# Amphibious eight-wheeled cargo robot

**Who needs it, and why**
- Wetland wardens, river crews and rescue teams move loads over bog, soft banks and still water where a tractor sinks.
- We make about 100 a year. Dealers deliver them on car trailers and service them with hand tools and a small hoist.

**Load**
- 500 kg on land, over rough ground with shocks of 2 g.
- 150 kg afloat, lashed amidships, in calm water, with at least 120 mm of freeboard.
- Flat load bed of at least 1.15 x 1.75 m, no more than 800 mm above ground.
- Hand-ratcheted straps, pulling up to 3 kN, hook on anywhere along both sides. Their hooks take bars up to 30 mm.

**Driving**
- Electric, 10 kW continuous, 51.2 V nominal to suit the dealers' chargers. Two hours' driving on a charge.
- 18 km/h on firm ground and 2.5 km/h afloat.
- Fully laden: climbs 10 degrees steadily and 25 degrees briefly, holds itself on 25 degrees, and turns on the spot on sand or wet grass.

**Size**
- At most 3.3 m long, 1.65 m wide and 1.75 m high, to fit the trailers.
- At most 750 kg without cargo.
- Ground clearance of at least 170 mm.

**Fits and equipment**
- 50 mm tow ball to ISO 1103, good for a 5.6 kN pull.
- Carries a flat satellite terminal, 259 x 298 mm, with clear sky above it.
- The remote operator sees ahead and over the load, from at least 1.25 m up.

**Safety and service**
- A bystander can stop it with one button. It then loses drive and holds still.
- A dead machine can be towed without opening the hull.
- Leaks are pumped out and reported.
- Battery and drives come out through the top.

# The design

**1. What bank, bog and water ask**

My weight budget is 558 kg with crates, but the pieces add up to about 648 kg. I therefore size for 1,148 kg laden, or 11.3 kN.
- A 25 degree bank takes 11.3 x sin 25 = 4.8 kN, and 10 degrees takes 2.0 kN. Soft ground adds about 0.9 kN.
- Turning on the spot drags the wheels sideways, on average 666 mm from the middle. At a friction of 0.47 that takes up to 0.47 x 11.3 x 0.666 / 1.15 = 3.1 kN a side, about 950 Nm at the wheels.
- Over a hump four wheels carry everything. At 2 g that is 5.6 kN a wheel.

**2. Fixed wheels that steer and paddle**

Eight 620 x 300 mm balloon tyres stand 666 mm apart on a 1,150 mm track, unsprung. Steered wheels would need room to swing and joints that swivel under water. Running the two sides at different speeds needs only rotating seals, and costs the torque above. The tread bars paddle, which spares a propeller, its shaft seal and the weed round it.

**3. One motor a side**

Eight hub motors would leave a single gripping wheel with an eighth of the torque. Chains can send it all that its side has.
- A 5 kW motor, a 20:1 planetary reducer and 15:30 sprockets give 40:1. With 10% lost, 14 Nm becomes 504 Nm a side and the 30 Nm peak 1,080 Nm. Both sides push 3.25 kN steadily and 7.0 kN briefly.
- 7,000 / 40 = 175 rpm, or 20 km/h.
- The 25 Nm spring brake holds 1,000 Nm a side, 6.5 kN in all.
- Three duplex 10B-2 loops join each side's axles. If one loop carries the whole peak, it pulls 1,080 / 0.0608 = 17.8 kN, against 44.5 kN breaking load.
- HDPE sliders, lifted by up to 110 mm, take up wear.

**4. A plastic tub that should carry no wheel**

A welded aluminium hull would put long seams under water round every wheel well. I form the tub from one HDPE sheet, nominally 6 mm thick once formed, which has no seams and takes knocks. HDPE creeps and grows with heat, so a steel frame inside carries the wheels, battery and cargo.
- Each side has two folded 4 mm S355 channels, joined by cross tubes and by two webs at each axle.
- Each bearing housing bolts through the tub into a 10 mm nut plate. The tub's 15 mm holes round M10 bolts leave it 2.5 mm to grow. At the end axles about 18 K uses that up. Sun and frost ask for more. The wheel's tipping moment also presses on cork and HDPE, whose creep slackens the bolts. Wider holes, with steel rings that carry the clamp, must come before release.
- A 4 mm skid covers keels, lower stern and lower bow. Its underside is 199 mm above ground.

**5. Axles that run submerged**

Each 42CrMo4 axle turns in a 40 mm bearing outside the tub and a 30 mm one on the inner rail. Both align themselves, because a welded frame is never true. The wheel's 5.6 kN puts 10 kN on the outer bearing, and the chain's peak pull raises that to 12.5 kN. At the 40 mm shoulder, 140 mm from the wheel's middle, bending is 784 Nm, or 125 MPa. That pull bends the spline's 34.5 mm root harder, with 905 Nm or 225 MPa; notch, torque, fatigue and, on axle 4, the input chain's added pull are still to be worked out there. A double-lip seal, grease and a cork gasket keep water out.

**6. A deck that opens and carries half a tonne**

Battery and drives need an opening 418 mm wide, and a middle beam would split it. Taken as a strip between the stringers, bare 3 mm sheet under 500 kg at 2 g would see about 350 MPa (9,810 N x 418 / 8 on 970 mm of sheet), against a yield of 193. A 5 mm sheet would hold, but sag 13 mm. So five folded hat ribs, 24 mm deep, are spot-welded under each middle hatch. Their flanges end in tongues that rest on the steel stringers, which stand on six posts from the frame.

**7. A rail for lashing, an arch for looking**

The rail is 28 x 2.5 mm S355 tube, which the strap hooks fit. Its posts stand on a steel rim strip. At each side post an anchor tube under the deck takes the pull into the bearers. Two 30 mm hoops carry the equipment box: camera over the load at 1,436 mm, bow camera at 1,462 mm, terminal on top. Each leg holds a stop button 886 mm up, on a plate between its hoops. On the box, a button would take a reach of half a metre from the right side, and of nearly a metre from the left, over wheels that may be turning.

**8. A hitch through the tub**

Steel rings carry the bolts' clamp past the tub wall, and sponge seals round them. The ball's centre is 65 mm above its tube's axis, so 5.6 kN gives 364 Nm. The 10 mm hitch plate works hardest, at about 270 MPa, against 355.

**9. Power, heat and leaks**

- 51.2 V x 200 Ah = 10.2 kWh, which allows a mean draw of 5.1 kW for two hours.
- The two stop buttons are in series, and either opens the supply of the contactor's coil and both brake coils. Radio and pumps stay alive.
- Motors and controllers are water-cooled. The radiator lies under slots in the bow deck, in a formed well that drains overboard.
- The long leads and hoses run in trunking along the deck posts and in clips under the bearers. The camera's lead has a loop for the opening door.
- Each chain well has a strainer and a level switch, which starts the pump and signals the control board.

**Making a hundred a year**

- Tub, skid and cooling well: vacuum-formed on simple tools. This asks for draft (3 degrees on the tub's sides) and wide radii.
- Rails, plates, panels, strips and ribs: laser-cut, folded where needed. No press tools.
- Bearers, posts and cross tubes: sawn and drilled. Rails and hoops: bent from one tube each.
- Axles, hubs and housings: turned. The hub is faced and drilled after welding, so that the wheel runs true.
- Axle gaskets and battery pads: steel-rule die.
- Bought: wheels, chains, bearings, seals, geared motors, battery, electronics except the control board, cooling units, crates and straps.

**Order of assembly**

1. Rivet the welded skid to the tub; lower in the coated frame.
2. Bolt on the bearing housings, then slide each axle through its waiting sprockets.
3. Fit drives, chains and hitch; leak-test.
4. Fit battery, controllers, pumps, leads and hoses.
5. Bolt on the bearers, then the deck with its rail and the arch. Clip and connect the leads, hoses and brake cables that run to them, then fit hatches and wheels.

For service the hatches unscrew, and each drive comes out with its plate, turned to pass the opening.

**Check against the brief**

- 500 kg at 2 g: to be tested. The rib tongues' roots are the weak spot, with an estimated factor of 1.2 on yield.
- Afloat with 150 kg: to be tested. I estimate 165 mm of freeboard at the stern. The righting arm is small, just under 70 mm at 20 degrees, so more cargo stays ashore.
- Load bed: met, 1,304 x 1,997 mm between the rim strips and the arch, less two rounded corners, 714 mm up. Ahead of the brake-release knob's guard, 1,880 mm of its length remain.
- Straps at 3 kN: not met. Rail and rim strip come close to yield, the strip locally past it, and only the 3 mm aluminium panel joins the strip to the anchor tubes. They suit a gentler pull, not the webbing's full rating. The rail needs a thicker wall, and each post a thicker foot tied in steel to the bearers, all sized to stay below yield at 3 kN and then tested; this adds weight.
- 10 kW at 51.2 V: met by the motors' ratings; whether the radiator keeps up with them is to be tested. Two hours' driving: to be tested.
- 18 km/h: met, 20. Speed afloat: to be tested.
- Climbing: met by the drive, with 2.9 of 3.25 kN needed at 10 degrees and 5.7 of 7.0 kN at 25. The steeper bank also needs a friction of about 0.55. Holding on 25 degrees: met, 6.5 against 4.8 kN.
- Turning on the spot: the drive suffices up to a friction of about 0.53, but just under 0.47 where soft ground adds drag. Sand and wet grass are to be tested, with more reduction if it stalls. Fully laden on dry, hard ground it must turn in an arc.
- Size: met, 2,955 x 1,480 x 1,565 mm. Clearance: 199 mm on unsquashed tyres. Their laden sag must stay under 29 mm, which is to be measured.
- Mass: met at about 648 kg, though 16% over my budget.
- Tow ball: bought to ISO 1103. Its 5.6 kN pull: to be tested. The plate holds by calculation, but both bolts stand at one height, so their two rings take the whole tipping moment. If they gape by calculation, the plate needs bolts at two heights.
- Terminal: met, nothing stands above it. Camera height: met, 1,436 and 1,462 against 1,250 mm.
- Stop button: met unless the brakes are released by hand, with one on each side. Its head stands 10 mm outside the tyres, so no arm goes over a wheel. Towing when dead: met, by a brake-release knob on the deck's right stern corner, where the hull leaves room for it and its cables. Between the last two right wheels it would take a reach past the tyres, which on a slope roll as soon as the brakes let go. A steel guard keeps cargo from turning the knob. It must be turned only once chocks or the towing vehicle hold the machine, and a label beside it must say so; the model lacks it yet. The knob stays turned, so it also needs a switch that blocks the drive until it is turned back.
- Leaks: reporting met, by two switches. The pump's flow is still to be specified and tested.
- Removal from above: to be tested. The trunking has to come off its posts before the battery's clamps can lift. The drives are about 500 mm long, so they must be turned to pass the 418 mm opening, and the left one first has to come forward from under a bearer.

**Straps on a weak rim**

The model that follows doesn't yet have the changes that I ask for under straps. They hold up its release, since they keep the cargo on deck. So do the tub's wider holes with their steel rings, and the release knob's label and switch, which it lacks too.

design.py (build123d, millimetres) builds the pieces and their assembly, and ends with product, the parts list, where each made piece names the folder of its shop programs. Its other words: bodies: what moves as one, the first standing still; joins: how the copies of a body hold; joints: a tree, each at 0 in the pose drawn; after: joints that move first; holds_by: the pair that keeps a setting, or hand, or load; stops: copies that meet at the end of a range; couples: gears, screws, belts and cables; rolls: how it runs on the floor; cables: drawn only; order: each copy with the way it comes from, and how far; show: about six seconds of the product at work; comes_out: pulls right out; along: threaded on before the wire is fixed; carries: the load of its use; yearly: how many are made in a year; spec: the ratings, loads, sizes and flows of such a product; turn: leaves its place by turning; drives: what moves each axis; tools: tool points with their payload; unit: two parts of one bought reducer or screw. Part 1 of 5:

FILE: design.py
"""Amphibious eight-wheeled cargo carrier. x across, y from the stern (hitch) to the bow (arch), z up."""

import math
from collections import namedtuple
from functools import cache

from build123d import *


def sin(a):
    return math.sin(math.radians(a))


def cos(a):
    return math.cos(math.radians(a))


def tan(a):
    return math.tan(math.radians(a))


# ---- Running gear
SIDES = (-1, 1)
TYRE_D, TYRE_W, TRACK = 620, 300, 1150
LUGS, LUG_H, LUG_W, LUG_SLANT, LUG_KNEE, LUG_SHORTS = 24, 14, 22, 33, 84, (3, 13, 26)  # the bars end that far from the centre line
RIM_D, RIM_W, RIM_WALL = 229, 232, 2.5  # 9 inch ATV rim
STUDS, STUD_CIRCLE, STUD_HOLE = 5, 114.3, 13  # 5 x 114.3 wheel pattern
CHAIN_PITCH, ROLLER_D, CHAIN_ROWS, CHAIN_INSIDE, LINK_H = 15.875, 10.16, 16.59, 9.65, 14.7  # ISO 606 10B-2
AXLE_PITCH, AXLE_Z = 666, TYRE_D / 2  # just under 42 chain pitches, so that a new chain goes on slack
AXLE_YS = [(1.5 - k) * AXLE_PITCH for k in range(4)]  # axle 1 is at the bow
BAY_YS = [(1 - k) * AXLE_PITCH for k in range(3)]

# ---- Tub
WALL, KEEL_Z, FLANGE_Z, LIP_H = 6, 205, 702, 6.2
HULL_X, HULL_DRAFT = 372, 3  # half width at the axles
TOP_X, STERN_Y, STERN_LEAN, SIDE_LEAN = 648, -1257, 9.5, 15
BOW_Y, BOW_LEAN = 1490, 22
STERN_R, BOW_R, CORNER_R, BILGE_R = 115, 490, 42, 34
HEEL_Y, HEEL_RISE = -1080, 25
TUCK_Z, TUCK, TUCK_RISE, KEEL_R, FOREFOOT_R = 404, 9, 17, 40, 52  # under the skid the keels are rounder, and the stern leans back to the drain plugs' seats
WELL_Z, WELL_R, WELL_DIP_Y, WELL_DIP = 650, 50, -1092, 35
TUNNEL_X, TUNNEL_Z, TUNNEL_R, RECESS_Y, RECESS_Z, RECESS_R = 186, 278, 24, -1124, 378, 29
NECK_R, LIP_R = 24, 32  # the sheet flows over wide radii
LIP_OUT, LIP_FLARE, TRIM_MARGIN = 14, 10, 33  # the flange turns up to its trim line at the round corners
AXLE_HOLE, WALL_HOLE = 70, 15  # oversize, since the tub grows more with heat than the frame
WASHER_FREE, WASHER_GAP = 2, 1.5  # rubber washers under the hull's fittings, squeezed by a quarter
SKID_T, SKID_GAP, SKID_Y, SKID_Z = 4, 2, -1155, 436
SKID_ROOT, RIVET_SEAL_T = 0.2, 2.5  # root gap of the skid's welds; rubber between skid and tub
KEEL_SKID_Z, BOW_SKID_Y, BOW_RIVET_XS = 246, 1100, (-100, 0, 100)
RIVET_D, RIVET_Z, RIVET_XS = 5, 424, (-305, -170, 0, 170, 305)
PLUG_X, PLUG_Z, PLUG_D, PLUG_FLANGE, PLUG_WINDOW = 267, 264, 24, 36, 40
POCKET_R, POCKET_FLARE, POCKET_FILLET, POCKET_EDGE = 37, 8, 12, 3  # an arch in the skid round each plug, open downward
OUTLET_X, OUTLET_Z, OUTLET_D = -230, 669, 16
WEAR_STRIP = (28, 400, 6)  # on the floor under each axle chain
QUARTER, ISOLATOR_Z, SOCKET_Z, SOCKET_D, SOCKET_FLANGE = 13, 560, 640, 48, 60  # on the bow's right corner, under the rim
SOCKET_GASKET, SOCKET_GAP, QUARTER_SAG = 6, 3.6, 1  # sponge takes up the corner's curve
VENT_X, VENT_Z, SCUPPER_X, SCUPPER_Z, PANEL_D, GLAND_D = -75, 655, 90, 485, 22, 20
RELEASE_AT = (580, -1190)  # the brakes' hand release, in the deck's right stern corner
GUARD_T, GUARD_H, GUARD_LINE = 4, 25, ((670, -1147), (533, -1147), (533, -1274))  # keeps cargo off its knob

# ---- Frame
CHANNEL_T, CHANNEL_R, CHANNEL_LOW, CHANNEL_TOP = 4, 8, 242, 400
INNER_X, INNER_FLANGE, INNER_L = 212, 36, 2270
OUTER_FLANGE, OUTER_L = 29, 2190
CROSS, CROSS_WALL, CROSS_Z, BOW_TUBE_Y = 40, 3, 315, 1100
WINDOW_L, WINDOW_H, WINDOW_OFF = 140, 70, 120
NUT_PLATE_L, NUT_PLATE_H, NUT_PLATE_MID, NUT_PLATE_END, NUT_PLATE_T = 244, 100, 120, 64, 10
WEB_Y, WEB_H, WEB_T, WEB_HOLE = 115, 60, 6, 28  # either side of each axle, inside the chains' loops
SHELF_X, SHELF_YS = 236, (160, 520, 760, 1060)
POST, POST_WALL, CAP_T = 25, 2, 8
MOTOR_PLATE_T, MOTOR_PLATE_LOW, MOTOR_SLOT = 12, 352, 8
PLATE_BOLT_YS, PLATE_BOLT_Z = (-115, -70, 70, 115), 372
JACK_LUG, JACK_GAP, JACK_L = (40, 30, 12), 26, 55
TIE_D, TIE_Z, TIE_THREAD, TIE_DRILLED = 22, 615, 24, 30
SWITCH_Y, STRAINER_Y, SWITCH_Z = 530, 475, 272
WELD_NUT_HOLE = {6: 8, 12: 14.8, 16: 19}  # for the collars of DIN 929

# ---- Axle stack: distances from the middle of the hull
INNER_BEARING_X, OUTER_BEARING_X, HUB_X = 219, 412, 560
INNER_BEARING, OUTER_BEARING, BEARING_R = (30, 62, 25), (40, 80, 23), 1.1  # BS2-2206 and 22208: they align themselves by 1.5 degrees
INNER_RACES, OUTER_RACES = (37.5, 57.5), (49.5, 73)  # shoulder of the inner ring, sphere of the outer
SEAT_GRIP, SEAT_PLAY, SEAT_FLOAT = 0.02, 0.03, 3  # the inner bearing locates the axle; the outer one slides in its seat
SEAL_D, SEAL_W, SEAL_X = 50, 10, 446
CLIP_W, CLIP_GROOVE = 2, 65  # DIN 472 for a 62 bore
PLANE_B, SPROCKET_W = 272, 40
PLANE_A = PLANE_B + SPROCKET_W
SPLINE_M, SPLINE_TEETH, SPLINE_PLAY, HOB_RUN_OUT = 1, 37, 0.08, 14
AXLE_TEETH, INPUT_TEETH, DRIVE_TEETH = 24, 30, 15
TOOTH_W, SEAT_R, SEAT_ANGLE, TOOTH_TIP, TOOTH_BEVEL, SPROCKET_HUB = 9, 5.2, 125, 3.7, 1, 56
SPOKES, SPOKE_HOLES = 8, {AXLE_TEETH: (18, 79), INPUT_TEETH: (25, 96)}  # by teeth: hole, and its circle
PACK_PIN, PACK_PIN_L, PACK_PIN_DEPTH, PACK_CIRCLE = 4, 12, 7, 48  # two pins keep the splines of an axle's sprockets in line
HUB_D, HUB_T, HUB_BORE, HUB_BOSS, HUB_BOSS_L, HUB_GROOVE, HUB_FACING = 145, 10, 44, (64, 88), 12, 5, 0.5
WASHER_T, LOCK_T, BONDED_T = 5, 2, 1.5
GASKET_T, GASKET_GAP = 2.5, 2  # the bolts, at 16 Nm, clamp cork and tub to the frame, however thick the wall comes out
FOOT, FOOT_D, FOOT_X, FOOT_BOLTS, NOSE_D, NOSE_X, NIPPLE_X = (130, 108), 156, 389, (98, 76), 94, 458, 440.5
SPIGOT_D, SPIGOT_L, SPIGOT_PLAY = 62, 18, 0.2
HOUSING_D, HOUSING_T, HOUSING_BOSS, HOUSING_L, HOUSING_PILOT, HOUSING_BOLTS = 106, 16, 76, 35, 66, 62

# ---- Chain tensioners: lifted by 110, a slider takes up 35 mm of chain, more than a pair of links
UPRIGHT_W, UPRIGHT_T, UPRIGHT_LOW, UPRIGHT_OFF, SLIDER_LIFT = 96, 8, 305, 22, 110
SLIDER_L, SLIDER_W, SLIDER_R, SLIDER_Z, SLIDER_UNDER, SLIDER_PINS, SLIDER_HOLE = 110, 36, 200, 347, 11.5, 60, 16.25
PIN_D, PIN_COLLAR, PIN_THREAD, PIN_DRILLED, E_CLIP, THICK_WASHER = 16, 24, 17, 22, (12, 23, 1.3), 4

# ---- Drive units: 14 Nm up to 3500 rpm and 5 kW from there to 7000; the controllers allow 30 Nm
REDUCTION, MOTOR_RPM, MOTOR_RATED, MOTOR_PEAK = 20, 7000, 14, 30
MOTOR_DY, MOTOR_DZ = 110, 239  # 56 links of chain
REDUCER, REDUCER_L, REDUCER_PILOT, REDUCER_BOLTS = 142, 130, 80, 116
MOTOR_D, MOTOR_L, BRAKE_D, BRAKE_L, ENCODER_L, ROTOR_D, ROTOR_SHAFT = 176, 170, 130, 60, 32, 100, 24
REDUCER_X = INNER_X - MOTOR_PLATE_T
LEAD_R, LEAD_PITCH, LEAD_END, JACKET_ZS, JACKET_R = 96, 26, -240, (-160, -270), 112

# ---- Hitch
HITCH_Z, HITCH_BOLTS, HITCH_PLATE, HITCH_T = 328, 96, (140, 44), 10
HITCH_TUBE, HITCH_WALL, HITCH_END, HITCH_MITRE, BALL_Y, BALL_D = 40, 5, -1324, 40, -1315, 50  # ISO 1103 ball
NUT_BAR = (130, 30, 12)
HITCH_RING, RING_L, RING_PLAY, SPONGE_T = (13, 28), 12, 0.5, 9  # rings carry the clamp past the tub; the sponge seals on a wall of 4.5 to 7.5
HITCH_GAP = RING_L - WALL

# ---- Deck and rail
DECK_X, DECK_STERN, DECK_BOW, DECK_STERN_R, DECK_BOW_R = 700, -1310, 1585, 155, 585
DECK_T, TAPE_W, TAPE_T, TAPE_GAP, SEAM, BREAK = 3, 20, 4.5, 3, 2, 0.3
BEARER_Z = FLANGE_Z + WALL
DECK_Z = BEARER_Z + TAPE_GAP + DECK_T
SEAM_X, SILL_X, HATCH_L, HATCH_FROM = 234, 440, 1020, -1120
BEARER_YS = [HATCH_FROM + k * HATCH_L for k in range(3)]
BEARER_W, BEARER_H, BEARER_WALL, OUTRIGGER_END = 50, 30, 2.5, 600
SILL_W, SILL_H, SILL_WALL = 40, 20, 2
ANCHOR_W, ANCHOR_WALL, ANCHOR_END, ANCHOR_SCREW_X, ANCHOR_SCREW_PITCH = 60, 1.5, 630, 620, 40  # from a sill to the foot of each side stanchion
RIBS, RIB_W, RIB_H, RIB_CROWN, RIB_T, RIB_R = 5, 76, 24, 32, TAPE_GAP, 4  # hat sections across each hatch, as thick as the squeezed tape
RIB_PLAY, RIB_RELIEF, RIB_LAP, TONGUE_R, TONGUE_PLAY = 2, 2, 11, 1.5, 1  # the hat ends short of the stringers; its flanges run on over them as tongues
SCREW_OFF, SCREW_STEPS, CROSS_SCREW_X, OUTRIGGER_SCREW_XS = 11, (-470, -160, 160, 470), 120, ((SEAM_X + SILL_X) / 2, 540)
STRIP_W, STRIP_T, RIM_BOLT_IN, RIM_BOLT_PITCH = 48, 3, 25, 160
RIM_RIVET, RIVET_OFF = 4, 32  # between the bolts, and either side of each stanchion's foot
TEE_D, TEE_FLANGE, TEE_T = 6.5, 12, 1.2  # flat T-nuts M5 under the flange; their barrels set the tape's squeeze
TAPE_PLAY = 0.5  # punched holes drop over the nuts' heads and the sleeves
DECK_NUT, DECK_NUT_HEAD, FRAME_NUT, FRAME_NUT_HEAD = 7, 10, 9, 11  # rivet nuts M5 and M6
BEAD_XS = (OUTRIGGER_END - 15, DECK_X - 10)
RAIL_D, RAIL_WALL, RAIL_OUT, RAIL_Z, RAIL_JOINT_Y = 28, 2.5, 15, 762, 800
STANCHION_D, STANCHION_WALL, STANCHION_LEAN, COPE_PLAY = 20, 4, 43, 0.15
STANCHION_YS, STANCHION_STERN_X, STANCHION_STERN_ARC, STANCHION_BOW_ARCS = (-660, -20, 620), 295, 48, (24, 72)
GLAND_X, GLAND_Y = 626, 800

# ---- Arch
HOOP_D, HOOP_WALL, KNEE_R, SHOULDER_R, HOOP_LEAN, HOOP_SLANT, HOOP_FOOT = 30, 2, 480, 220, 30, 130, 778
HOOP_X = DECK_X + RAIL_OUT + (RAIL_D - HOOP_D) / 2
HIGH_Y, HIGH_Z, LOW_Y, LOW_Z = 750, 1488, 850, 1410
CHEEK_T, CHEEK_LOW, CHEEK_TOP, CHEEK_BOLT_Z = 5, 748, 834, 812
BUSH_D, BUSH_WALL, BUSH_HOLE = 12, 1.5, 12.2  # keeps the bolt from crushing a hoop's foot
BOX_W, BOX_T, BOX_END_T, BOX_FLOOR, BOX_ROOF, BOX_BACK, BOX_LIP = 504, 2, 3, 1413, 1498, 858, 1426
EAR_W, EAR_Z = 28, 1440  # the floor's lip rises only behind the door's screws
DOOR_Y, DOOR_TOP, DOOR_SCREW_X, DOOR_SCREW_Z = HIGH_Y - HOOP_D / 2, 1474, 238, 1428
HINGE_Z, HINGE_LEAF, HINGE_T, HINGE_SCREW_XS = 1479, 16, 1.2, (-225, -95, 95, 225)
KNUCKLES, KNUCKLE_D, KNUCKLE_UP, HINGE_PIN, DOOR_OPEN = 18, 5, 2.6, 2, 94.5
CAMERA_Z, CAMERA_D, CAMERA_BALL, CAMERA_AIM = 1436, 126, 92, (20, 18)  # aimed down and to the right
CAMERA_FOOT, CAMERA_BASE, CAMERA_DOME, CAMERA_EYE, CAMERA_MOUTH = 28, 44, 62, 92, 104  # out from the door
CAMERA_SCREW_X, CAMERA_SCREW_UP, LOCK_L = 32, 15, 8
BOW_CAMERA_Z = 1462  # on the box's bow side
STOP_Z, STOP_PLATE, STOP_GLAND = 886, (116, 48, 3), (612, 840)  # a stop button on each leg, and the deck gland for its leads
LAMP_X, LAMP_Z = -188, 1454
TERMINAL, TERMINAL_X, TERMINAL_Y, TERMINAL_TILT, TERMINAL_SCREWS, MOUNT_T = (259, 298, 16), 136, 824, 4, 60, 4
TERMINAL_FOOT_Y, TERMINAL_PANEL_Y = 22, 82  # ahead of its screws, so that the camera swings up past it with the door
AERIAL_Y, KNOB_X, WHIP_X, GNSS_X, GNSS_Y = 775, -136, -206, -192, 810
WHIP_DROP, WHIP_TURN, DIPOLE_D, DIPOLE_L, DIPOLE_SLANTS = 42, -18, 2.5, 130, (3, 10)
ROUTER_X, ROUTER_SCREWS, CONDUIT_Y, CONDUIT_Z, LOOP_Y = -170, 90, 790, 1456, 818

# ---- Battery and electrics
BATTERY, BATTERY_Y = (380, 700, 280), AXLE_PITCH / 2
TRAY_T, TRAY_H, TRAY_PLAY, TRAY_SCREW_X = 3, 45, 4, 110
PAD, PAD_R, PAD_X, PAD_GAP = (40, 660, 8), 3, 160, 5.5
CLAMP_W, CLAMP_T = 40, 3
TRAY_Z = CROSS_Z + CROSS / 2
BATTERY_Z = TRAY_Z + TRAY_T + PAD_GAP
PLATE_X, COOLER_T, COOLER_YS, SHELF_T, SHELF_ENDS = INNER_X + INNER_FLANGE, 6, (-640, -120), 6, (725, 1120)
CONTROLLER_X, CONTROLLER_Y, CONTROLLER_HOLES = 110, -510, (140, 190)
PUMP_AT, PUMP_HOLES = (0, -230), (76, 110)
FUSE_AT, CONTACTOR_AT, RELAY_AT, CONVERTER_AT, FUSE_BOX_AT = (120, 770), (120, 880), (165, 965), (125, 1060), (-110, 780)
FUSE_HOLES, CONTACTOR_HOLES, RELAY_HOLES, CONVERTER_HOLES, FUSE_BOX_HOLES = 124, 86, 60, 154, 104
BRANCH_XS, BRANCH_Y, BRANCH_HOLES = (88, 178), 818, 68  # fuses of the converter's and the charger's leads
COVER_AT, COVER, COVER_T, COVER_FLANGE, COVER_SCREWS = (-100, 975), (190, 200, 55), 1.5, 20, 130
BOARD_AT, BOARD, BOARD_HOLES, STANDOFF_L = (-100, 1010), (140, 96, 1.6), (130, 86), 12
PLUG_PITCH, PLUG_ROW, BOX_GLAND_Y = 13, -34, 905  # the board's ten plugs, two to a gland
BOX_GLAND_XS = [BOARD_AT[0] + 2 * PLUG_PITCH * k for k in range(-2, 3)]
TRUNKING, TRUNKING_WALL, TRUNKING_Z, TRUNKING_YS, TRUNKING_OPEN, TRUNKING_PILOT = (25, 80), 1.5, 630, (-700, 684), (-440, -40), 3.4
CLIP_BORE, CLIP_T, CLIP_FOOT, CLIP_XS, CLIP_YS = 16, 2.5, 18, (-185, 105, 145, 185), (-880, -1070)

# ---- Cooling: 1.5 kW leave through a radiator in a self-draining well under the bow deck, with the coolant 45 K over the air
BLOCK, BLOCK_TAIL_XS, TAIL_D, TAIL_L = (370, 210, 16), (-150, -70), 10, 25
COOLANT_AT, COOLANT_HOLES, COOLANT_ZS = (105, -320), 84, (24, 50)
RADIATOR, RADIATOR_AT, RADIATOR_SCREWS, FAN, FAN_T, FAN_X = (360, 150, 32), (170, 1122), (340, 120), 120, 38, 66
RADIATOR_TAILS, FILLER_X, FILLER_D = 300, 167, 16  # the filler is the circuit's highest point, so it bleeds there
SUMP, SUMP_AT, SUMP_R, SUMP_DRAFT, SUMP_FILLET, SUMP_FLANGE, SUMP_SEAL = (420, 250, 100), (170, 1160), 30, 4, 12, 36, 24
FAN_GLAND_AT, SUMP_DRAIN_AT = (50, 1240), (SCUPPER_X, 1240)
SLOT, SLOT_PITCH, GRILLES = (144, 10), (156, 16), ((RADIATOR_AT[1], 8), (1242, 5))  # each grille: its middle, and its rows

# ---- Cargo
CRATE, CRATE_BASE, CRATE_XS, CRATE_Y = (356, 500, 395), (316, 410), (-200, 160), -365
STRAP_T, STRAP_SKEW, SPOOL_AT, HOOK_R, ROLL_R = 1.5, 28, 240, 15, 35
# Where a strap meets the rails; its webbing; its ratchet's plate, radii of wheel and spool, and lengths from the spool to bolt and grip; its hooks' wire and length
Strap = namedtuple("Strap", "y width plate wheel spool bolt grip wire hook")
LIGHT, HEAVY = Strap(-325, 25, 2, 18, 7, 70, 108, 5, 62), Strap(25, 50, 3, 27, 11, 95, 182, 7, 72)

LOW = (Align.CENTER, Align.CENTER, Align.MIN)
HIGH = (Align.CENTER, Align.CENTER, Align.MAX)
CLEARANCE = {3: 3.4, 4: 4.5, 5: 5.5, 6: 6.6, 8: 9, 10: 11, 12: 13.5}


# ======== Sketches and places that several pieces share
def outline(points, grow=0, plane=Plane.XY):
    with BuildSketch(plane) as sketch:
        Polygon(*points, align=None)
        if grow:
            offset(amount=grow, kind=Kind.INTERSECTION)
    return sketch.sketch


def section(*points):
    """Half section (radius, z) of a round piece."""
    return outline(points, plane=Plane.XZ)


def steps(*rows):
    """Half section of a solid round piece from rows (diameter, from z, to z)."""
    return section((0, rows[0][1]), *[(d / 2, z) for d, *ends in rows for z in ends], (0, rows[-1][2]))


def ring(bore, outside, z0, z1):
    return section((bore / 2, z0), (outside / 2, z0), (outside / 2, z1), (bore / 2, z1))


def folded(plane, thickness, radius, *middle):
    """Section of bent sheet along its middle line."""
    with BuildSketch(plane) as sketch:
        with BuildLine():
            FilletPolyline(*middle, radius=radius + thickness / 2)
        trace(line_width=thickness)
    return sketch.sketch


def box_section(plane, width, height, wall):
    with BuildSketch(plane) as sketch:
        RectangleRounded(width, height, 1.5 * wall)
        RectangleRounded(width - 2 * wall, height - 2 * wall, wall / 2, mode=Mode.SUBTRACT)
    return sketch.sketch


def hexagon(across, z=0):
    with BuildSketch(Plane.XY.offset(z)) as sketch:
        RegularPolygon(across / 2, 6, major_radius=False)
    return sketch.sketch


def bore(d, depth, *places):
    """Holes from each place along its -z."""
    with Locations(*places):
        Cylinder(d / 2, depth, align=HIGH, mode=Mode.SUBTRACT)


def grid(dx, dy, at=(0, 0)):
    """The two or four corners of a hole pattern."""
    return [(at[0] + i * dx / 2, at[1] + j * dy / 2) for i in (SIDES if dx else (0,)) for j in (SIDES if dy else (0,))]


def facing(at, way):
    return Plane(at, z_dir=way).location


def creases(part, where):
    """The sharp edges of a part whose middles pass the test."""
    sides = {}
    for face in part.faces():
        for edge in face.edges():
            sides.setdefault(edge, []).append(face)
    return [e for e, fs in sides.items() if len(fs) == 2 and where(e.center()) and fs[0].normal_at(e @ 0.5).get_angle(fs[1].normal_at(e @ 0.5)) > 3]


def broken(part):
    """A flat piece with the cut edges of its outline and slots broken on both faces."""
    with BuildPart() as piece:
        add(part)
        chamfer([edge for face in piece.faces().filter_by(Plane.XY) for wire in face.wires() if len(wire.edges()) > 2 for edge in wire.edges()], BREAK)
    return piece.part


def on_axle(side, y, x=0, z=AXLE_Z):
    """z runs outward along the axle, y up."""
    return Plane((side * x, y, z), x_dir=(0, side, 0), z_dir=(side, 0, 0)).location


def on_wall(side, y, out=0):
    """On the tub's drafted side, at an axle."""
    return on_axle(side, y, HULL_X + out / cos(HULL_DRAFT)) * Rot(HULL_DRAFT, 0, 0)


def stern_y(z):
    return STERN_Y + (FLANGE_Z - z) * tan(STERN_LEAN)


def on_stern(x, z, out=0):
    return Location((x, stern_y(z), z), (90 + STERN_LEAN, 0, 0)) * Pos(0, 0, out)


def on_pocket(side, out=0):
    return on_stern(side * PLUG_X, TUCK_Z) * Rot(TUCK, 0, 0) * Pos(0, (PLUG_Z - TUCK_Z) / cos(STERN_LEAN + TUCK), out)


def on_recess(x=0, out=0):
    return Location((x, RECESS_Y - (HITCH_Z - TUNNEL_Z) * tan(HULL_DRAFT), HITCH_Z), (90 + HULL_DRAFT, 0, 0)) * Pos(0, 0, out)


def bow_y(z):
    return BOW_Y - (FLANGE_Z - z) * tan(BOW_LEAN)


def side_x(z):
    return TOP_X - (FLANGE_Z - z) * tan(SIDE_LEAN)


def on_bow(x, z, out=0):
    return Location((x, bow_y(z), z), (-90 - BOW_LEAN, 0, 0)) * Pos(0, 0, out)


def on_quarter(z, out=0):
    """On the round corner between bow and right side; x runs round it."""
    bow, side = Vector(0, cos(BOW_LEAN), -sin(BOW_LEAN)), Vector(cos(SIDE_LEAN), 0, -sin(SIDE_LEAN))
    way = (bow + side * tan(QUARTER)).normalized()
    level = z - BOW_R * way.Z
    centre = Vector(side_x(level) - BOW_R / cos(SIDE_LEAN), bow_y(level) - BOW_R / cos(BOW_LEAN), level)
    return Plane(centre + way * (BOW_R + out), x_dir=bow.cross(side).cross(way), z_dir=way).location


def on_release(out=0):
    return Location((*RELEASE_AT, DECK_Z + out))


def deck_outline(inset=0):
    with BuildSketch() as sketch:
        with Locations((0, (DECK_BOW + DECK_STERN) / 2)):
            Rectangle(2 * (DECK_X - inset), DECK_BOW - DECK_STERN - 2 * inset)
        fillet(sketch.vertices().group_by(Axis.Y)[0], DECK_STERN_R - inset)
        fillet(sketch.vertices().group_by(Axis.Y)[-1], DECK_BOW_R - inset)
    return sketch.sketch


def round_deck(inset, ys, stern_xs, stern_arcs, bow_arcs):
    """Stations (x, y, heading outward) along the deck's edge, on both sides."""
    right = [(DECK_X - inset, y, 0) for y in ys] + [(x, DECK_STERN + inset, -90) for x in stern_xs]
    for radius, y, arcs in ((DECK_STERN_R, DECK_STERN + DECK_STERN_R, [-a for a in stern_arcs]), (DECK_BOW_R, DECK_BOW - DECK_BOW_R, bow_arcs)):
        right += [(DECK_X - radius + (radius - inset) * cos(a), y + (radius - inset) * sin(a), a) for a in arcs]
    return [(-x, y, 180 - a) for x, y, a in right] + right


WHEELS = [(side, y) for side in SIDES for y in AXLE_YS]
RIM_BOLT_YS = [BEARER_YS[1] + k * RIM_BOLT_PITCH for k in range(-6, 7)]
RIM_BOLTS = [(x, y) for x, y, _ in round_deck(RIM_BOLT_IN, RIM_BOLT_YS, (75, 225, 375, 525), (15,), range(0, 81, 16))] + [(0, DECK_BOW - RIM_BOLT_IN)]
BETWEEN_BOLTS = [y - RIM_BOLT_PITCH / 2 for y in RIM_BOLT_YS[1:]]
RIM_RIVETS = [(x, y) for x, y, _ in round_deck(
    RIM_BOLT_IN, [y for y in BETWEEN_BOLTS if y not in STANCHION_YS] + [y + s * RIVET_OFF for y in STANCHION_YS for s in SIDES],
    (150, STANCHION_STERN_X - RIVET_OFF, STANCHION_STERN_X + RIVET_OFF, 450), [STANCHION_STERN_ARC + s * 14 for s in SIDES],
    [8, 40, 56, 86] + [a + s * 3 for a in STANCHION_BOW_ARCS for s in SIDES])] + [(0, DECK_STERN + RIM_BOLT_IN)]
STANCHION_RISE = RAIL_Z - DECK_Z - STRIP_T
STANCHIONS = round_deck(STANCHION_RISE * tan(STANCHION_LEAN) - RAIL_OUT, STANCHION_YS, (STANCHION_STERN_X,), (STANCHION_STERN_ARC,), STANCHION_BOW_ARCS)
HATCH_YS = [y + HATCH_L / 2 for y in BEARER_YS[:2]]
STRINGER_SCREWS = [(x, y + step) for x in (-SCREW_OFF, SCREW_OFF) for y in HATCH_YS for step in SCREW_STEPS]
DECK_SCREWS = [(s * seam + x, y) for seam in (SEAM_X, SILL_X) for s in SIDES for x, y in STRINGER_SCREWS]
DECK_SCREWS += [p for y in BEARER_YS for x in (CROSS_SCREW_X, *OUTRIGGER_SCREW_XS) for p in grid(2 * x, 2 * SCREW_OFF, (0, y))]
DECK_SCREWS += [p for y in STANCHION_YS for p in grid(2 * ANCHOR_SCREW_X, ANCHOR_SCREW_PITCH, (0, y))]
IN_HATCH = [p for p in DECK_SCREWS if abs(p[0]) < SILL_X and BEARER_YS[0] < p[1] < BEARER_YS[2]]
IN_PANEL = [p for p in DECK_SCREWS if p not in IN_HATCH]
FOOT_HOLES = grid(*FOOT_BOLTS)
HOUSING_HOLES = grid(HOUSING_BOLTS, HOUSING_BOLTS)
WALL_HOLES = [(x, y / cos(HULL_DRAFT)) for x, y in FOOT_HOLES]


# ======== Hull
@cache
def hull_body(inset, skin=False, ease=0):
    """The hull as a solid, that far inside the tub's outer face; skin: with the skid's fuller keels; ease widens its radii."""
    top, far = FLANGE_Z + 60, 1700
    with BuildPart() as well:
        with BuildSketch(Plane.YZ.offset(HULL_X)) as roof:
            add(outline([(-1400, 100), (far, 100), (far, WELL_Z), (WELL_DIP_Y, WELL_Z), (-1400, WELL_Z - (1400 + WELL_DIP_Y) * tan(WELL_DIP))], inset))
            fillet(roof.vertices().group_by(Axis.Y)[-1].sort_by(Axis.X)[0], 300 + inset)
        extrude(amount=400, both=True)
        split(bisect_by=Plane(on_wall(1, 0, -inset)))
        fillet(well.faces().sort_by(Axis.X)[0].edges().filter_by(lambda e: e.bounding_box().min.Z > 400), WELL_R + inset + ease)
    with BuildPart() as tunnel:
        with BuildSketch(Plane.YZ) as way:
            back = RECESS_Y - (RECESS_Z - TUNNEL_Z) * tan(HULL_DRAFT)
            add(outline([(-1400, 100), (far, 100), (far, TUNNEL_Z), (RECESS_Y, TUNNEL_Z), (back, RECESS_Z), (-1400, RECESS_Z)], inset))
            fillet(way.vertices().filter_by(lambda v: abs(v.X - RECESS_Y) < 20).sort_by(Axis.Y)[0], RECESS_R - inset + ease)
            fillet(way.vertices().group_by(Axis.Y)[-1].sort_by(Axis.X)[-1], TUNNEL_R + 2 + inset)
        extrude(amount=300, both=True)
        half = [(TUNNEL_X - (z - KEEL_Z) * tan(HULL_DRAFT), z) for z in (50, 450)]
        extrude(outline(half + [(-x, z) for x, z in half[::-1]], inset, Plane.XZ), 2000, both=True, mode=Mode.INTERSECT)
        fillet(tunnel.edges().filter_by(lambda e: e.bounding_box().min.Z > 250 and e.bounding_box().size.X < 20), TUNNEL_R + inset + ease)
    with BuildPart() as hull:
        with BuildSketch(Plane.YZ) as sheer:
            heel, knuckle = KEEL_Z + (HEEL_RISE if skin else TUCK_RISE), stern_y(TUCK_Z)
            stern = [(stern_y(heel), heel)] if skin else [(knuckle, TUCK_Z), (knuckle + (TUCK_Z - heel) * tan(STERN_LEAN + TUCK), heel)]
            add(outline([*stern, (HEEL_Y, KEEL_Z), (bow_y(KEEL_Z), KEEL_Z), (bow_y(top), top), (stern_y(top), top)], -inset))
            fillet(sheer.vertices().filter_by(lambda v: v.X < 0 and min(abs(v.Y - KEEL_Z), abs(v.Y - TUCK_Z)) < 10), 150 - inset)
        extrude(amount=800, both=True)
        extrude(outline([(-side_x(100), 100), (side_x(100), 100), (side_x(900), 900), (-side_x(900), 900)], -inset, Plane.XZ), 2000, both=True, mode=Mode.INTERSECT)
        for end, radius in ((1, BOW_R), (-1, STERN_R)):
            fillet(creases(hull.part, lambda c: 400 < c.Z < 600 and c.Y * end > 0), radius - inset)
        if not skin:
            fillet(creases(hull.part, lambda c: c.Z < 250), FOREFOOT_R - inset + ease / 2)
        add([well.part, mirror(well.part, Plane.YZ, mode=Mode.PRIVATE)], mode=Mode.SUBTRACT)
        fillet(creases(hull.part, lambda c: 250 < c.Z < FLANGE_Z), CORNER_R - inset + 0.8 * ease)
        if skin:
            fillet(creases(hull.part, lambda c: c.Z < 250), BILGE_R - inset)
        add(tunnel.part, mode=Mode.SUBTRACT)
        fillet(creases(hull.part, lambda c: c.Z < 450), (TUNNEL_R if skin else KEEL_R) - inset + ease)
    return hull.part


def arch(plane, radius, legs):
    """Round on top, with legs that spread downward."""
    x, y = radius * cos(POCKET_FLARE), radius * sin(POCKET_FLARE)
    foot = x + (legs + y) * tan(POCKET_FLARE)
    with BuildSketch(plane) as sketch:
        with BuildLine():
            ThreePointArc((x, y), (0, radius), (-x, y))
            Polyline((-x, y), (-foot, -legs), (foot, -legs), (x, y))
        make_face()
    return sketch.sketch


@cache
def skid_body(inset):
    """The hull as the skid shows it: a straight stern, with a pocket for the drain plug in each keel."""
    with BuildPart() as pocket:
        extrude(arch(Plane.XY.offset(-inset), POCKET_R + inset, 100), 90)
        fillet(pocket.edges().group_by(Axis.Z)[0].sort_by(Axis.Y)[1:], POCKET_FILLET + inset)
    with BuildPart() as hull:
        add(hull_body(inset, skin=True))
        add([on_pocket(s) * pocket.part for s in SIDES], mode=Mode.SUBTRACT)
        fillet(creases(hull.part, lambda c: c.Y < HEEL_Y and c.Z < AXLE_Z and abs(abs(c.X) - PLUG_X) < 1.5 * POCKET_R), POCKET_EDGE - inset)
    return hull.part


def lip_outline(inset):
    """Follows the deck round its corners, and runs out into the offcut along its straight sides."""
    right, radii, side = [], [], DECK_X + TRIM_MARGIN
    for end, y, radius in ((-1, DECK_STERN, DECK_STERN_R), (1, DECK_BOW, DECK_BOW_R)):
        short = radius - (radius + LIP_OUT) / (cos(LIP_FLARE) + sin(LIP_FLARE))
        run = short + (short + TRIM_MARGIN) / tan(LIP_FLARE)
        right += [(side, y - end * run), (DECK_X - short, y - end * short), (DECK_X - run, y + end * TRIM_MARGIN)][::end]
        radii += [200, radius + LIP_OUT, 200]
    corners = right + [(-x, y) for x, y in right[::-1]]
    with BuildSketch() as sketch:
        add(outline(corners, -inset))
        for corner, radius in zip(corners, radii + radii[::-1]):
            fillet(sketch.vertices().sort_by_distance((*corner, 0))[0], radius - inset)
    return sketch.sketch


@cache
def flanged_body(inset, top, ease=0, lip_ease=0):
    """The hull with its rim flange and the lip that turns up round it: the tub's outer face, or at the wall's inset its inner one."""
    level = Plane.XY.offset(FLANGE_Z + inset)
    with BuildPart() as body:
        add(hull_body(WALL, ease=ease))
        if inset < WALL:
            offset(amount=WALL - inset, kind=Kind.INTERSECTION)
        split(bisect_by=level, keep=Keep.BOTTOM)
        with BuildSketch(level):
            add(lip_outline(inset - 0.75 * lip_ease))
        extrude(amount=50 - inset)
        flange = lambda: body.faces().filter_by(Plane.XY).sort_by(Axis.Z)[-2]
        fillet(flange().inner_wires()[0].edges(), NECK_R + inset + 1.5 * ease)
        fillet(flange().outer_wire().edges(), LIP_R - inset + lip_ease)
        split(bisect_by=Plane.XY.offset(top), keep=Keep.BOTTOM)
    return body.part


# Holes through the tub's wall: (diameter, where the drill enters)
RIVET_HOLE = RIVET_D + 0.2
TUB_HOLES = [
    *[(AXLE_HOLE, on_wall(s, y)) for s, y in WHEELS],
    *[(WALL_HOLE, on_wall(s, y) * Pos(p)) for s, y in WHEELS for p in WALL_HOLES],
    *[(TEE_D + RING_PLAY, facing((x, y, FLANGE_Z), (0, 0, -1))) for x, y in RIM_BOLTS],
    *[(RIVET_HOLE, on_stern(x, RIVET_Z)) for x in RIVET_XS],
    *[(PLUG_D + 0.5, on_pocket(s)) for s in SIDES],
    *[(HITCH_RING[1] + RING_PLAY, on_recess(s * HITCH_BOLTS / 2)) for s in SIDES],
    (OUTLET_D + 0.5, on_stern(OUTLET_X, OUTLET_Z)),
    *[(RIVET_HOLE, on_bow(x, RIVET_Z)) for x in BOW_RIVET_XS],
    (OUTLET_D + 0.5, on_bow(SCUPPER_X, SCUPPER_Z)),
    (PANEL_D + 0.5, on_bow(VENT_X, VENT_Z)),
    *[(SOCKET_D + 0.5, on_quarter(z)) for z in (ISOLATOR_Z, SOCKET_Z)],
]
SKID_HOLES = [
    *[(RIVET_HOLE, on_stern(x, RIVET_Z, SKID_GAP + SKID_T)) for x in RIVET_XS],
    *[(PLUG_WINDOW, on_pocket(s, SKID_GAP + SKID_T)) for s in SIDES],
]
KEEL_SKID_YS = (SKID_Y + SKID_ROOT, BOW_SKID_Y - SKID_ROOT)
BOW_SKID_HOLES = [(RIVET_HOLE, on_bow(x, RIVET_Z, SKID_GAP + SKID_T)) for x in BOW_RIVET_XS]


def make_tub():
    with BuildPart() as tub:
        add(flanged_body(0, FLANGE_Z + LIP_H))
        with Locations((0, (DECK_BOW + DECK_STERN) / 2)):
            Box(2 * DECK_X, DECK_BOW - DECK_STERN, DECK_Z, align=LOW, mode=Mode.INTERSECT)
        add(flanged_body(WALL, FLANGE_Z + 40), mode=Mode.SUBTRACT)
        for d in sorted({d for d, _ in TUB_HOLES}):
            bore(d, WALL + 3, *[place * Pos(0, 0, 1) for size, place in TUB_HOLES if size == d])
    return tub.part


def skid(xs, ys, top, holes=()):
    """A second skin over the hull between those lines; its four pieces are welded into one."""
    with BuildPart() as skin:
        add(skid_body(-SKID_GAP - SKID_T))
        with Locations((sum(xs) / 2, sum(ys) / 2, top)):
            Box(abs(xs[1] - xs[0]), ys[1] - ys[0], top, align=HIGH, mode=Mode.INTERSECT)
        add(skid_body(-SKID_GAP), mode=Mode.SUBTRACT)
        for d, place in holes:
            bore(d, SKID_T + 4, place * Pos(0, 0, 1))
    return skin.part


def make_stern_skid():
    return skid((-TOP_X, TOP_X), (STERN_Y, SKID_Y), SKID_Z, SKID_HOLES)


def make_left_keel_skid():
    return skid((0, -TOP_X), KEEL_SKID_YS, KEEL_SKID_Z)


def make_right_keel_skid():
    return skid((0, TOP_X), KEEL_SKID_YS, KEEL_SKID_Z)


def make_bow_skid():
    return skid((-TOP_X, TOP_X), (BOW_SKID_Y, BOW_Y), SKID_Z, BOW_SKID_HOLES)


def make_wear_strip():
    with BuildPart() as strip:
        Box(*WEAR_STRIP, align=LOW)
    return strip.part


def make_drain_plug():
    with BuildPart() as plug:
        revolve(steps((PLUG_D, -16, 0), (PLUG_FLANGE, 0, 3), (28, 3, 9)), Axis.Z)
        with Locations((0, 0, 9)):
            Box(26, 5, 9, align=LOW)
    return plug.part


def make_bilge_outlet():
    with BuildPart() as outlet:
        revolve(steps((14, -36, -16), (OUTLET_D, -16, 0), (25, 0, 3)), Axis.Z)
        fillet(outlet.edges().sort_by(Axis.Z)[-1], 2)
        bore(11, 39, (0, 0, 3))
    return outlet.part


# ======== Frame
RAIL_WINDOWS = [y + s * WINDOW_OFF for y in BAY_YS for s in SIDES]
OUTER_X = HULL_X - WALL / cos(HULL_DRAFT)
PLATE_BOLTS = [(y, PLATE_BOLT_Z - AXLE_Z) for y in PLATE_BOLT_YS]


def make_inner_rail():
    """Channel with its back at x = 0, flanges outward."""
    low, top, mid = CHANNEL_LOW - AXLE_Z + CHANNEL_T / 2, CHANNEL_TOP - AXLE_Z - CHANNEL_T / 2, CHANNEL_T / 2
    with BuildPart() as rail:
        extrude(folded(Plane.XZ, CHANNEL_T, CHANNEL_R, (INNER_FLANGE, low), (mid, low), (mid, top), (INNER_FLANGE, top)), INNER_L / 2, both=True)
        with BuildSketch(Plane.YZ):
            with Locations(*[(y, 0) for y in AXLE_YS]):
                Circle(HOUSING_PILOT / 2 + 0.1)
                with Locations(*HOUSING_HOLES):
                    Circle(CLEARANCE[8] / 2)
            with Locations(*[(y, CROSS_Z - AXLE_Z) for y in BAY_YS]):
                RectangleRounded(CROSS + 0.4, CROSS + 0.4, 4)
            with Locations(*[(y, 16) for y in RAIL_WINDOWS]):
                SlotOverall(WINDOW_L, WINDOW_H)
            with Locations(*[(s * y, SWITCH_Z - AXLE_Z) for y in (SWITCH_Y, STRAINER_Y) for s in SIDES]):
                Circle(6.25)
            with Locations(*[(y + dy, dz) for y in AXLE_YS[::3] for dy, dz in PLATE_BOLTS]):
                Circle(WELD_NUT_HOLE[12] / 2)
        extrude(amount=CHANNEL_T, mode=Mode.SUBTRACT)
        bore(WELD_NUT_HOLE[6], CHANNEL_T, *[(SHELF_X - INNER_X, s * y, CHANNEL_TOP - AXLE_Z) for y in SHELF_YS for s in SIDES])
    return rail.part


def make_outer_rail():
    """Channel with its back at x = 0; it lies on the tub's drafted side."""
    low, top, mid = CHANNEL_LOW - AXLE_Z + CHANNEL_T / 2, CHANNEL_TOP - AXLE_Z - CHANNEL_T / 2, -CHANNEL_T / 2
    with BuildPart() as rail:
        extrude(folded(Plane.XZ, CHANNEL_T, CHANNEL_R, (-OUTER_FLANGE, low), (mid, low), (mid, top), (-OUTER_FLANGE, top)), OUTER_L / 2, both=True)
        with BuildSketch(Plane.YZ):
            with Locations(*[(y, 0) for y in AXLE_YS]):
                Circle((SPIGOT_D + SPIGOT_PLAY) / 2)
                with Locations(*WALL_HOLES):
                    Circle(6)
            with Locations(*[(y, 11) for y in RAIL_WINDOWS]):
                SlotOverall(WINDOW_L, WINDOW_H + 14)
        extrude(amount=-CHANNEL_T, mode=Mode.SUBTRACT)
    return rail.part


NUT_PLATE_HOLES = [Pos(x, y) * Rot(-HULL_DRAFT, 0, 0) for x, y in WALL_HOLES]


def make_nut_plate():
    """Takes an extension's spigot, and its bolts, which run parallel to the axle; two webs take the moment."""
    half = [(NUT_PLATE_MID / 2, -NUT_PLATE_H / 2), (NUT_PLATE_L / 2, -NUT_PLATE_END / 2), (NUT_PLATE_L / 2, NUT_PLATE_END / 2), (NUT_PLATE_MID / 2, NUT_PLATE_H / 2)]
    with BuildPart() as plate:
        with BuildSketch() as sketch:
            Polygon(*half, *[(-x, -y) for x, y in half], align=None)
            fillet(sketch.vertices(), 4)
            with Locations((0, CHANNEL_T * tan(HULL_DRAFT))):
                Circle((SPIGOT_D + SPIGOT_PLAY) / 2, mode=Mode.SUBTRACT)
        extrude(amount=-NUT_PLATE_T)
        bore(10, NUT_PLATE_T + 4, *[place * Pos(0, 0, 2) for place in NUT_PLATE_HOLES])
    return plate.part


def make_axle_web():
    """Ties a nut plate to the inner rail, so that the overhung bearing cannot twist the outer one."""
    start, end, lean = INNER_X + CHANNEL_T, OUTER_X - (CHANNEL_T + NUT_PLATE_T) / cos(HULL_DRAFT), WEB_H / 2 * tan(HULL_DRAFT)
    with BuildPart() as web:
        extrude(outline([(start, -WEB_H / 2), (end - lean, -WEB_H / 2), (end + lean, WEB_H / 2), (start, WEB_H / 2)]), WEB_T / 2, both=True)
        bore(WEB_HOLE, WEB_T, *[(start + (end - start) * k / 3, 0, WEB_T / 2) for k in (1, 2)])
    return web.part


CROSS_HALF = OUTER_X - CHANNEL_T / cos(HULL_DRAFT) + (CROSS_Z - AXLE_Z) * tan(HULL_DRAFT)
CROSS_HOLES = grid(2 * TRAY_SCREW_X, 0)


def make_cross_tube():
    with BuildPart() as tube:
        extrude(box_section(Plane.YZ, CROSS, CROSS, CROSS_WALL), CROSS_HALF + 5, both=True)
        for s in SIDES:
            split(bisect_by=Plane((s * CROSS_HALF, 0, 0), z_dir=(-s, 0, tan(HULL_DRAFT))))
        with Locations(*[(x, y, CROSS / 2) for x, y in CROSS_HOLES]):
            CounterSinkHole(FRAME_NUT / 2, FRAME_NUT_HEAD / 2, CROSS_WALL, 90)
    return tube.part


def make_end_tube():
    """Between the inner rails at both ends; the stern one carries the hitch's nut bar."""
    with BuildPart() as tube:
        extrude(box_section(Plane.YZ, CROSS, CROSS, CROSS_WALL), INNER_X, both=True)
        bore(CLEARANCE[12], CROSS_WALL, *[(x, 0, CROSS / 2) for x, _ in grid(HITCH_BOLTS, 0)])
    return tube.part


def make_nut_bar():
    with BuildPart() as bar:
        Box(*NUT_BAR, align=HIGH)
        bore(12, NUT_BAR[2], *grid(HITCH_BOLTS, 0))
    return bar.part

def make_motor_plate():
    """Origin on axle 4. The reducer's pilot slides in the fork, to set the input chain."""
    low, top, half = MOTOR_PLATE_LOW - AXLE_Z, TIE_Z - AXLE_Z + 25, INNER_L / 2 + AXLE_YS[3]
    wide = MOTOR_DY + REDUCER / 2 + 10
    with BuildPart() as plate:
        with BuildSketch() as sketch:
            Polygon((-half, low), (half, low), (wide, low + 110), (wide, top), (-TIE_D - 8, top), (-half, low + 60), align=None)
            fillet(sketch.vertices(), 10)
            with Locations((MOTOR_DY, MOTOR_DZ - MOTOR_SLOT + 100)):
                SlotCenterToCenter(200, REDUCER_PILOT + 0.4, rotation=90, mode=Mode.SUBTRACT)
            with Locations(*grid(REDUCER_BOLTS, REDUCER_BOLTS, (MOTOR_DY, MOTOR_DZ))):
                SlotCenterToCenter(2 * MOTOR_SLOT, 13, rotation=90, mode=Mode.SUBTRACT)
            with Locations((-25, low + 105)):
                Circle(40, mode=Mode.SUBTRACT)
            with Locations(*PLATE_BOLTS, (0, TIE_Z - AXLE_Z)):
                Circle(CLEARANCE[12] / 2, mode=Mode.SUBTRACT)
        extrude(amount=MOTOR_PLATE_T)
    return plate.part


def make_jack_lug():
    """Its screw lifts the reducer in the fork, and carries the input chain's pull."""
    with BuildPart() as lug:
        Box(*JACK_LUG, align=HIGH)
        bore(12, JACK_LUG[2], (0, 0))
    return lug.part


TIE_ENDS = [facing((0, 0, s * REDUCER_X), (0, 0, s)) for s in SIDES]


def make_motor_tie():
    with BuildPart() as bar:
        Cylinder(TIE_D / 2, 2 * REDUCER_X)
        bore(12, TIE_THREAD, *TIE_ENDS)
        bore(10.2, TIE_DRILLED, *TIE_ENDS)
    return bar.part


POST_L = BEARER_Z - BEARER_H - CAP_T - CHANNEL_TOP
POST_HOLE = facing((-POST / 2, 0, TRUNKING_Z - CHANNEL_TOP), (-1, 0, 0))  # for the trunking's screw


def make_deck_post():
    with BuildPart() as post:
        extrude(box_section(Plane.XY, POST, POST, POST_WALL), POST_L)
        bore(TRUNKING_PILOT, POST_WALL, POST_HOLE)
    return post.part


def make_post_cap():
    """Narrower than its post, so that the trunking slides past."""
    with BuildPart() as cap:
        with BuildSketch():
            RectangleRounded(POST - 1, POST + 7, 2)
        extrude(amount=CAP_T)
        bore(8, CAP_T, (0, 0, CAP_T))
    return cap.part


# ======== Axles
AXLE_END_X = INNER_BEARING_X + 1
SPLINE_D = SPLINE_M * (SPLINE_TEETH + 2)
SPLINE_ZS = (PLANE_B - SPROCKET_W / 2 + 1 - AXLE_END_X, PLANE_A + SPROCKET_W / 2 + 3 - AXLE_END_X)
SEAT_ZS = (OUTER_BEARING_X - 2 - AXLE_END_X, OUTER_BEARING_X + OUTER_BEARING[2] - AXLE_END_X)
LAND_ZS = (SEAL_X - 5 - AXLE_END_X, SEAL_X + SEAL_W + 6 - AXLE_END_X)
STUB_Z, AXLE_L = HUB_X - HUB_BOSS_L - AXLE_END_X, HUB_X + HUB_T - 1 - AXLE_END_X
RELIEF_D, SHANK_D, SHOULDER_D, WAIST_D, STUB_D = SPLINE_D - 4.6 * SPLINE_M, 36, SEAL_D - 3.5, 42, HUB_BORE - 0.1  # the seal's lead-in is that of ISO 6194
BOLT_DEPTH, CENTRE_D, SEAT_FILLET, STUB_FILLET, TAPER_L, COLLAR_L = 32, 6, 1, 0.5, 14, 8
SHANK = [  # (diameter, z) from the inner end
    (SPLINE_D, SPLINE_ZS[1]), (RELIEF_D, SPLINE_ZS[1] + 5), (RELIEF_D, SPLINE_ZS[1] + HOB_RUN_OUT), (SHANK_D, SPLINE_ZS[1] + HOB_RUN_OUT + 6),
    (SHANK_D, SEAT_ZS[0] - TAPER_L), (SPLINE_D, SEAT_ZS[0] - 3),
]
WAIST = [(SEAL_D, LAND_ZS[1]), (WAIST_D, LAND_ZS[1] + TAPER_L), (WAIST_D, STUB_Z - COLLAR_L - TAPER_L), (SEAL_D, STUB_Z - COLLAR_L)]
AXLE_PROFILE = [
    (INNER_BEARING[0] - 1.4, 0), (INNER_BEARING[0], 0.7), (INNER_BEARING[0], SPLINE_ZS[0]), (SPLINE_D, SPLINE_ZS[0] + 4.5), *SHANK,
    (OUTER_BEARING[0], SEAT_ZS[0]), (OUTER_BEARING[0], SEAT_ZS[1]), (SHOULDER_D, SEAT_ZS[1]), (SEAL_D, LAND_ZS[0]), *WAIST,
    (SEAL_D, STUB_Z), (STUB_D, STUB_Z), (STUB_D, AXLE_L - 1), (STUB_D - 2, AXLE_L),
]


def spline_points(radii, thicker):
    """Outline of the involute spline through those radii, its teeth that much thicker than half a pitch."""
    pitch = SPLINE_M * SPLINE_TEETH / 2
    involute = lambda r: math.tan(a := math.acos(min(pitch * cos(20) / r, 1))) - a
    half = [math.degrees((math.pi * SPLINE_M / 2 + thicker) / (2 * pitch) + involute(pitch) - involute(r)) for r in radii]
    flank = [(r, -a) for r, a in zip(radii, half)] + [(r, a) for r, a in zip(radii, half)][::-1]
    return [(r * cos(k * 360 / SPLINE_TEETH + a), r * sin(k * 360 / SPLINE_TEETH + a)) for k in range(SPLINE_TEETH) for r, a in flank]


SPLINE_BORE = SPLINE_D - 3.4 * SPLINE_M
SPLINE_PILOT = SPLINE_BORE - 0.2
BROACH = spline_points((SPLINE_BORE / 2, SPLINE_D / 2 - SPLINE_M, SPLINE_D / 2 + 0.15), SPLINE_PLAY)


def spline_gaps(z):
    """What the hob takes off a shaft."""
    tip = SPLINE_D / 2
    with BuildSketch(Plane.XY.offset(z)) as gaps:
        Circle(tip + 2)
        Polygon(*spline_points((tip - 2.25 * SPLINE_M, tip - 1.7 * SPLINE_M, tip - SPLINE_M, tip + 0.1), -SPLINE_PLAY), align=None, mode=Mode.SUBTRACT)
    return gaps.sketch


def make_axle():
    with BuildPart() as axle:
        revolve(section((0, 0), *[(d / 2, z) for d, z in AXLE_PROFILE], (0, AXLE_L)), Axis.Z)
        for z, radius in ((SEAT_ZS[1], SEAT_FILLET), (STUB_Z, STUB_FILLET)):
            fillet(axle.edges().filter_by(GeomType.CIRCLE).filter_by_position(Axis.Z, z, z).sort_by(SortBy.RADIUS)[0], radius)
        extrude(spline_gaps(SPLINE_ZS[0]), SPLINE_ZS[1] - SPLINE_ZS[0] + 5, mode=Mode.SUBTRACT)
        bore(12, BOLT_DEPTH, Rot(180, 0, 0))
        bore(10.2, BOLT_DEPTH + 7, Rot(180, 0, 0))
        revolve(section((0, AXLE_L), (CENTRE_D / 2, AXLE_L), (0, AXLE_L - CENTRE_D / 2 / tan(30))), Axis.Z, mode=Mode.SUBTRACT)
    return axle.part


STUD_PLACES = [(STUD_CIRCLE / 2 * sin(k * 360 / STUDS), STUD_CIRCLE / 2 * cos(k * 360 / STUDS)) for k in range(STUDS)]


def make_hub():
    """Welded to the axle's collar and in the groove round its end; faced and drilled afterwards."""
    hole, (neck, root) = HUB_BORE / 2, HUB_BOSS
    with BuildPart() as hub:
        revolve(section((hole + 0.6, -HUB_BOSS_L), (neck / 2, -HUB_BOSS_L), (root / 2, 0), (HUB_D / 2 - EDGE, 0), (HUB_D / 2, EDGE), (HUB_D / 2, HUB_T),
                        (hole + HUB_GROOVE, HUB_T), (hole, HUB_T - HUB_GROOVE), (hole, 0.6 - HUB_BOSS_L)), Axis.Z)
        bore(STUD_HOLE, HUB_T, *[(x, y, HUB_T) for x, y in STUD_PLACES])
    return hub.part


def make_wheel_stud():
    """The knurl under its head bites into the hub."""
    with BuildPart() as stud:
        revolve(steps((20, -4, 0), (STUD_HOLE + 0.06, 0, HUB_T - 1), (12, HUB_T - 1, 35)), Axis.Z)
    return stud.part


FOOT_AT = HULL_X + GASKET_GAP / cos(HULL_DRAFT)
EXTENSION_BORE, EXTENSION_L, EXTENSION_SEAT = 50, NOSE_X - FOOT_AT, OUTER_BEARING_X - SEAT_FLOAT - FOOT_AT
GASKET_R, GASKET_BORE, SPIGOT_DROP = 16, SPIGOT_D + 1.5, (GASKET_GAP + WALL) * tan(HULL_DRAFT)


def make_extension():
    """Carries the outer bearing and the seal; its foot is sloped to the tub's draft, and its spigot sits in rail and nut plate."""
    flange, big, slope = FOOT_X - FOOT_AT, OUTER_BEARING[1] + SEAT_PLAY, Plane(Rot(HULL_DRAFT, 0, 0))
    with BuildPart() as housing:
        revolve(section((0, -5), (FOOT_D / 2, -5), (FOOT_D / 2, flange), (NOSE_D / 2 + 2, flange), (NOSE_D / 2, flange + 2),
                        (NOSE_D / 2, EXTENSION_L - 2), (NOSE_D / 2 - 2, EXTENSION_L), (big / 2 + 0.6, EXTENSION_L), (big / 2, EXTENSION_L - 1.5),
                        (big / 2, EXTENSION_SEAT), (0, EXTENSION_SEAT)), Axis.Z)
        Box(*FOOT, 3 * EXTENSION_L, mode=Mode.INTERSECT)
        split(bisect_by=slope)
        with BuildSketch(slope):
            with Locations((0, -SPIGOT_DROP)):
                Circle(SPIGOT_D / 2)
        extrude(amount=-SPIGOT_L)
        chamfer(housing.faces().sort_by(Axis.Z)[0].edges(), 1)
        bore(EXTENSION_BORE, 2 * EXTENSION_L, (0, 0, EXTENSION_SEAT))
        bore(CLEARANCE[10], flange + 5, *[(x, y, flange) for x, y in FOOT_HOLES])
        bore(6, 12, facing((0, NOSE_D / 2, NIPPLE_X - FOOT_AT), (0, 1, 0)))
    return housing.part


def make_axle_gasket():
    with BuildPart() as gasket:
        with BuildSketch():
            RectangleRounded(*FOOT, GASKET_R)
            Circle(GASKET_BORE / 2, mode=Mode.SUBTRACT)
            with Locations(*WALL_HOLES):
                Circle(CLEARANCE[10] / 2, mode=Mode.SUBTRACT)
        extrude(amount=GASKET_T)
    return gasket.part


HOUSING_SEAT = INNER_BEARING_X - INNER_X - CHANNEL_T
GROOVE_ZS = (HOUSING_SEAT + INNER_BEARING[2], HOUSING_SEAT + INNER_BEARING[2] + CLIP_W + 0.15)
HOUSING_BORE, PILOT_L = 54, 3


def make_inner_housing():
    """Its mouth cradles the inner spacer until the axle is in."""
    big = (INNER_BEARING[1] - SEAT_GRIP) / 2
    with BuildPart() as housing:
        revolve(section((HOUSING_BORE / 2, -PILOT_L), (HOUSING_PILOT / 2 - 0.5, -PILOT_L), (HOUSING_PILOT / 2, 0.5 - PILOT_L), (HOUSING_PILOT / 2, 0), (HOUSING_D / 2, 0),
                        (HOUSING_D / 2, HOUSING_T), (HOUSING_BOSS / 2, HOUSING_T), (HOUSING_BOSS / 2, HOUSING_L - 1), (HOUSING_BOSS / 2 - 1, HOUSING_L),
                        (big + 0.8, HOUSING_L), (big, HOUSING_L - 0.8), (big, HOUSING_SEAT), (HOUSING_BORE / 2, HOUSING_SEAT)), Axis.Z)
        revolve(ring(HOUSING_BORE, CLIP_GROOVE, *GROOVE_ZS), Axis.Z, mode=Mode.SUBTRACT)
        bore(8, HOUSING_T, *[(x, y, HOUSING_T) for x, y in HOUSING_HOLES])
    return housing.part


def bearing_ring(size, shoulder, raceway, outer):
    """The outer ring with its spherical raceway, or the inner ring with rollers and cage as one body"""
    small, big, width = size
    with BuildPart() as part:
        revolve(ring(small, big, 0, width) if outer else ring(small, big, 1, width - 1), Axis.Z)
        with Locations((0, 0, width / 2)):
            Sphere(raceway / 2 + 0.05 * outer, mode=Mode.SUBTRACT if outer else Mode.INTERSECT)
        if not outer:
            revolve(ring(small, shoulder, 0, width), Axis.Z)
            chamfer(part.edges().filter_by(GeomType.CIRCLE).filter_by(lambda e: abs(2 * e.radius - small) < 0.1), BEARING_R)
    return part.part


def make_outer_bearing():
    return bearing_ring(OUTER_BEARING, *OUTER_RACES, True)


def make_outer_bearing_ring():
    return bearing_ring(OUTER_BEARING, *OUTER_RACES, False)


def make_inner_bearing():
    return bearing_ring(INNER_BEARING, *INNER_RACES, True)


def make_inner_bearing_ring():
    return bearing_ring(INNER_BEARING, *INNER_RACES, False)


def make_circlip():
    with BuildPart() as clip:
        with BuildSketch():
            Circle(CLIP_GROOVE / 2)
            Circle(27.5, mode=Mode.SUBTRACT)
            with Locations((0, -30)):
                Rectangle(14, 12, mode=Mode.SUBTRACT)
        extrude(amount=CLIP_W)
    return clip.part


def make_shaft_seal():
    """Its open side faces the water, so that fresh grease can flush out past the lips."""
    lip, big = SEAL_D / 2 - 0.2, OUTER_BEARING[1] / 2 + 0.1
    with BuildPart() as seal:
        revolve(section((big, 0), (big, SEAL_W), (lip, SEAL_W), (lip + 1.5, 6), (lip, 2.5), (lip + 3, 1), (lip + 4, 7.5), (big - 2, 7.5), (big - 2, 0)), Axis.Z)
    return seal.part


def make_grease_nipple():
    with BuildPart() as nipple:
        revolve(steps((6, -5, 0), (4.5, 0, 7), (6.5, 7, 10)), Axis.Z)
        extrude(hexagon(7), 3)
    return nipple.part
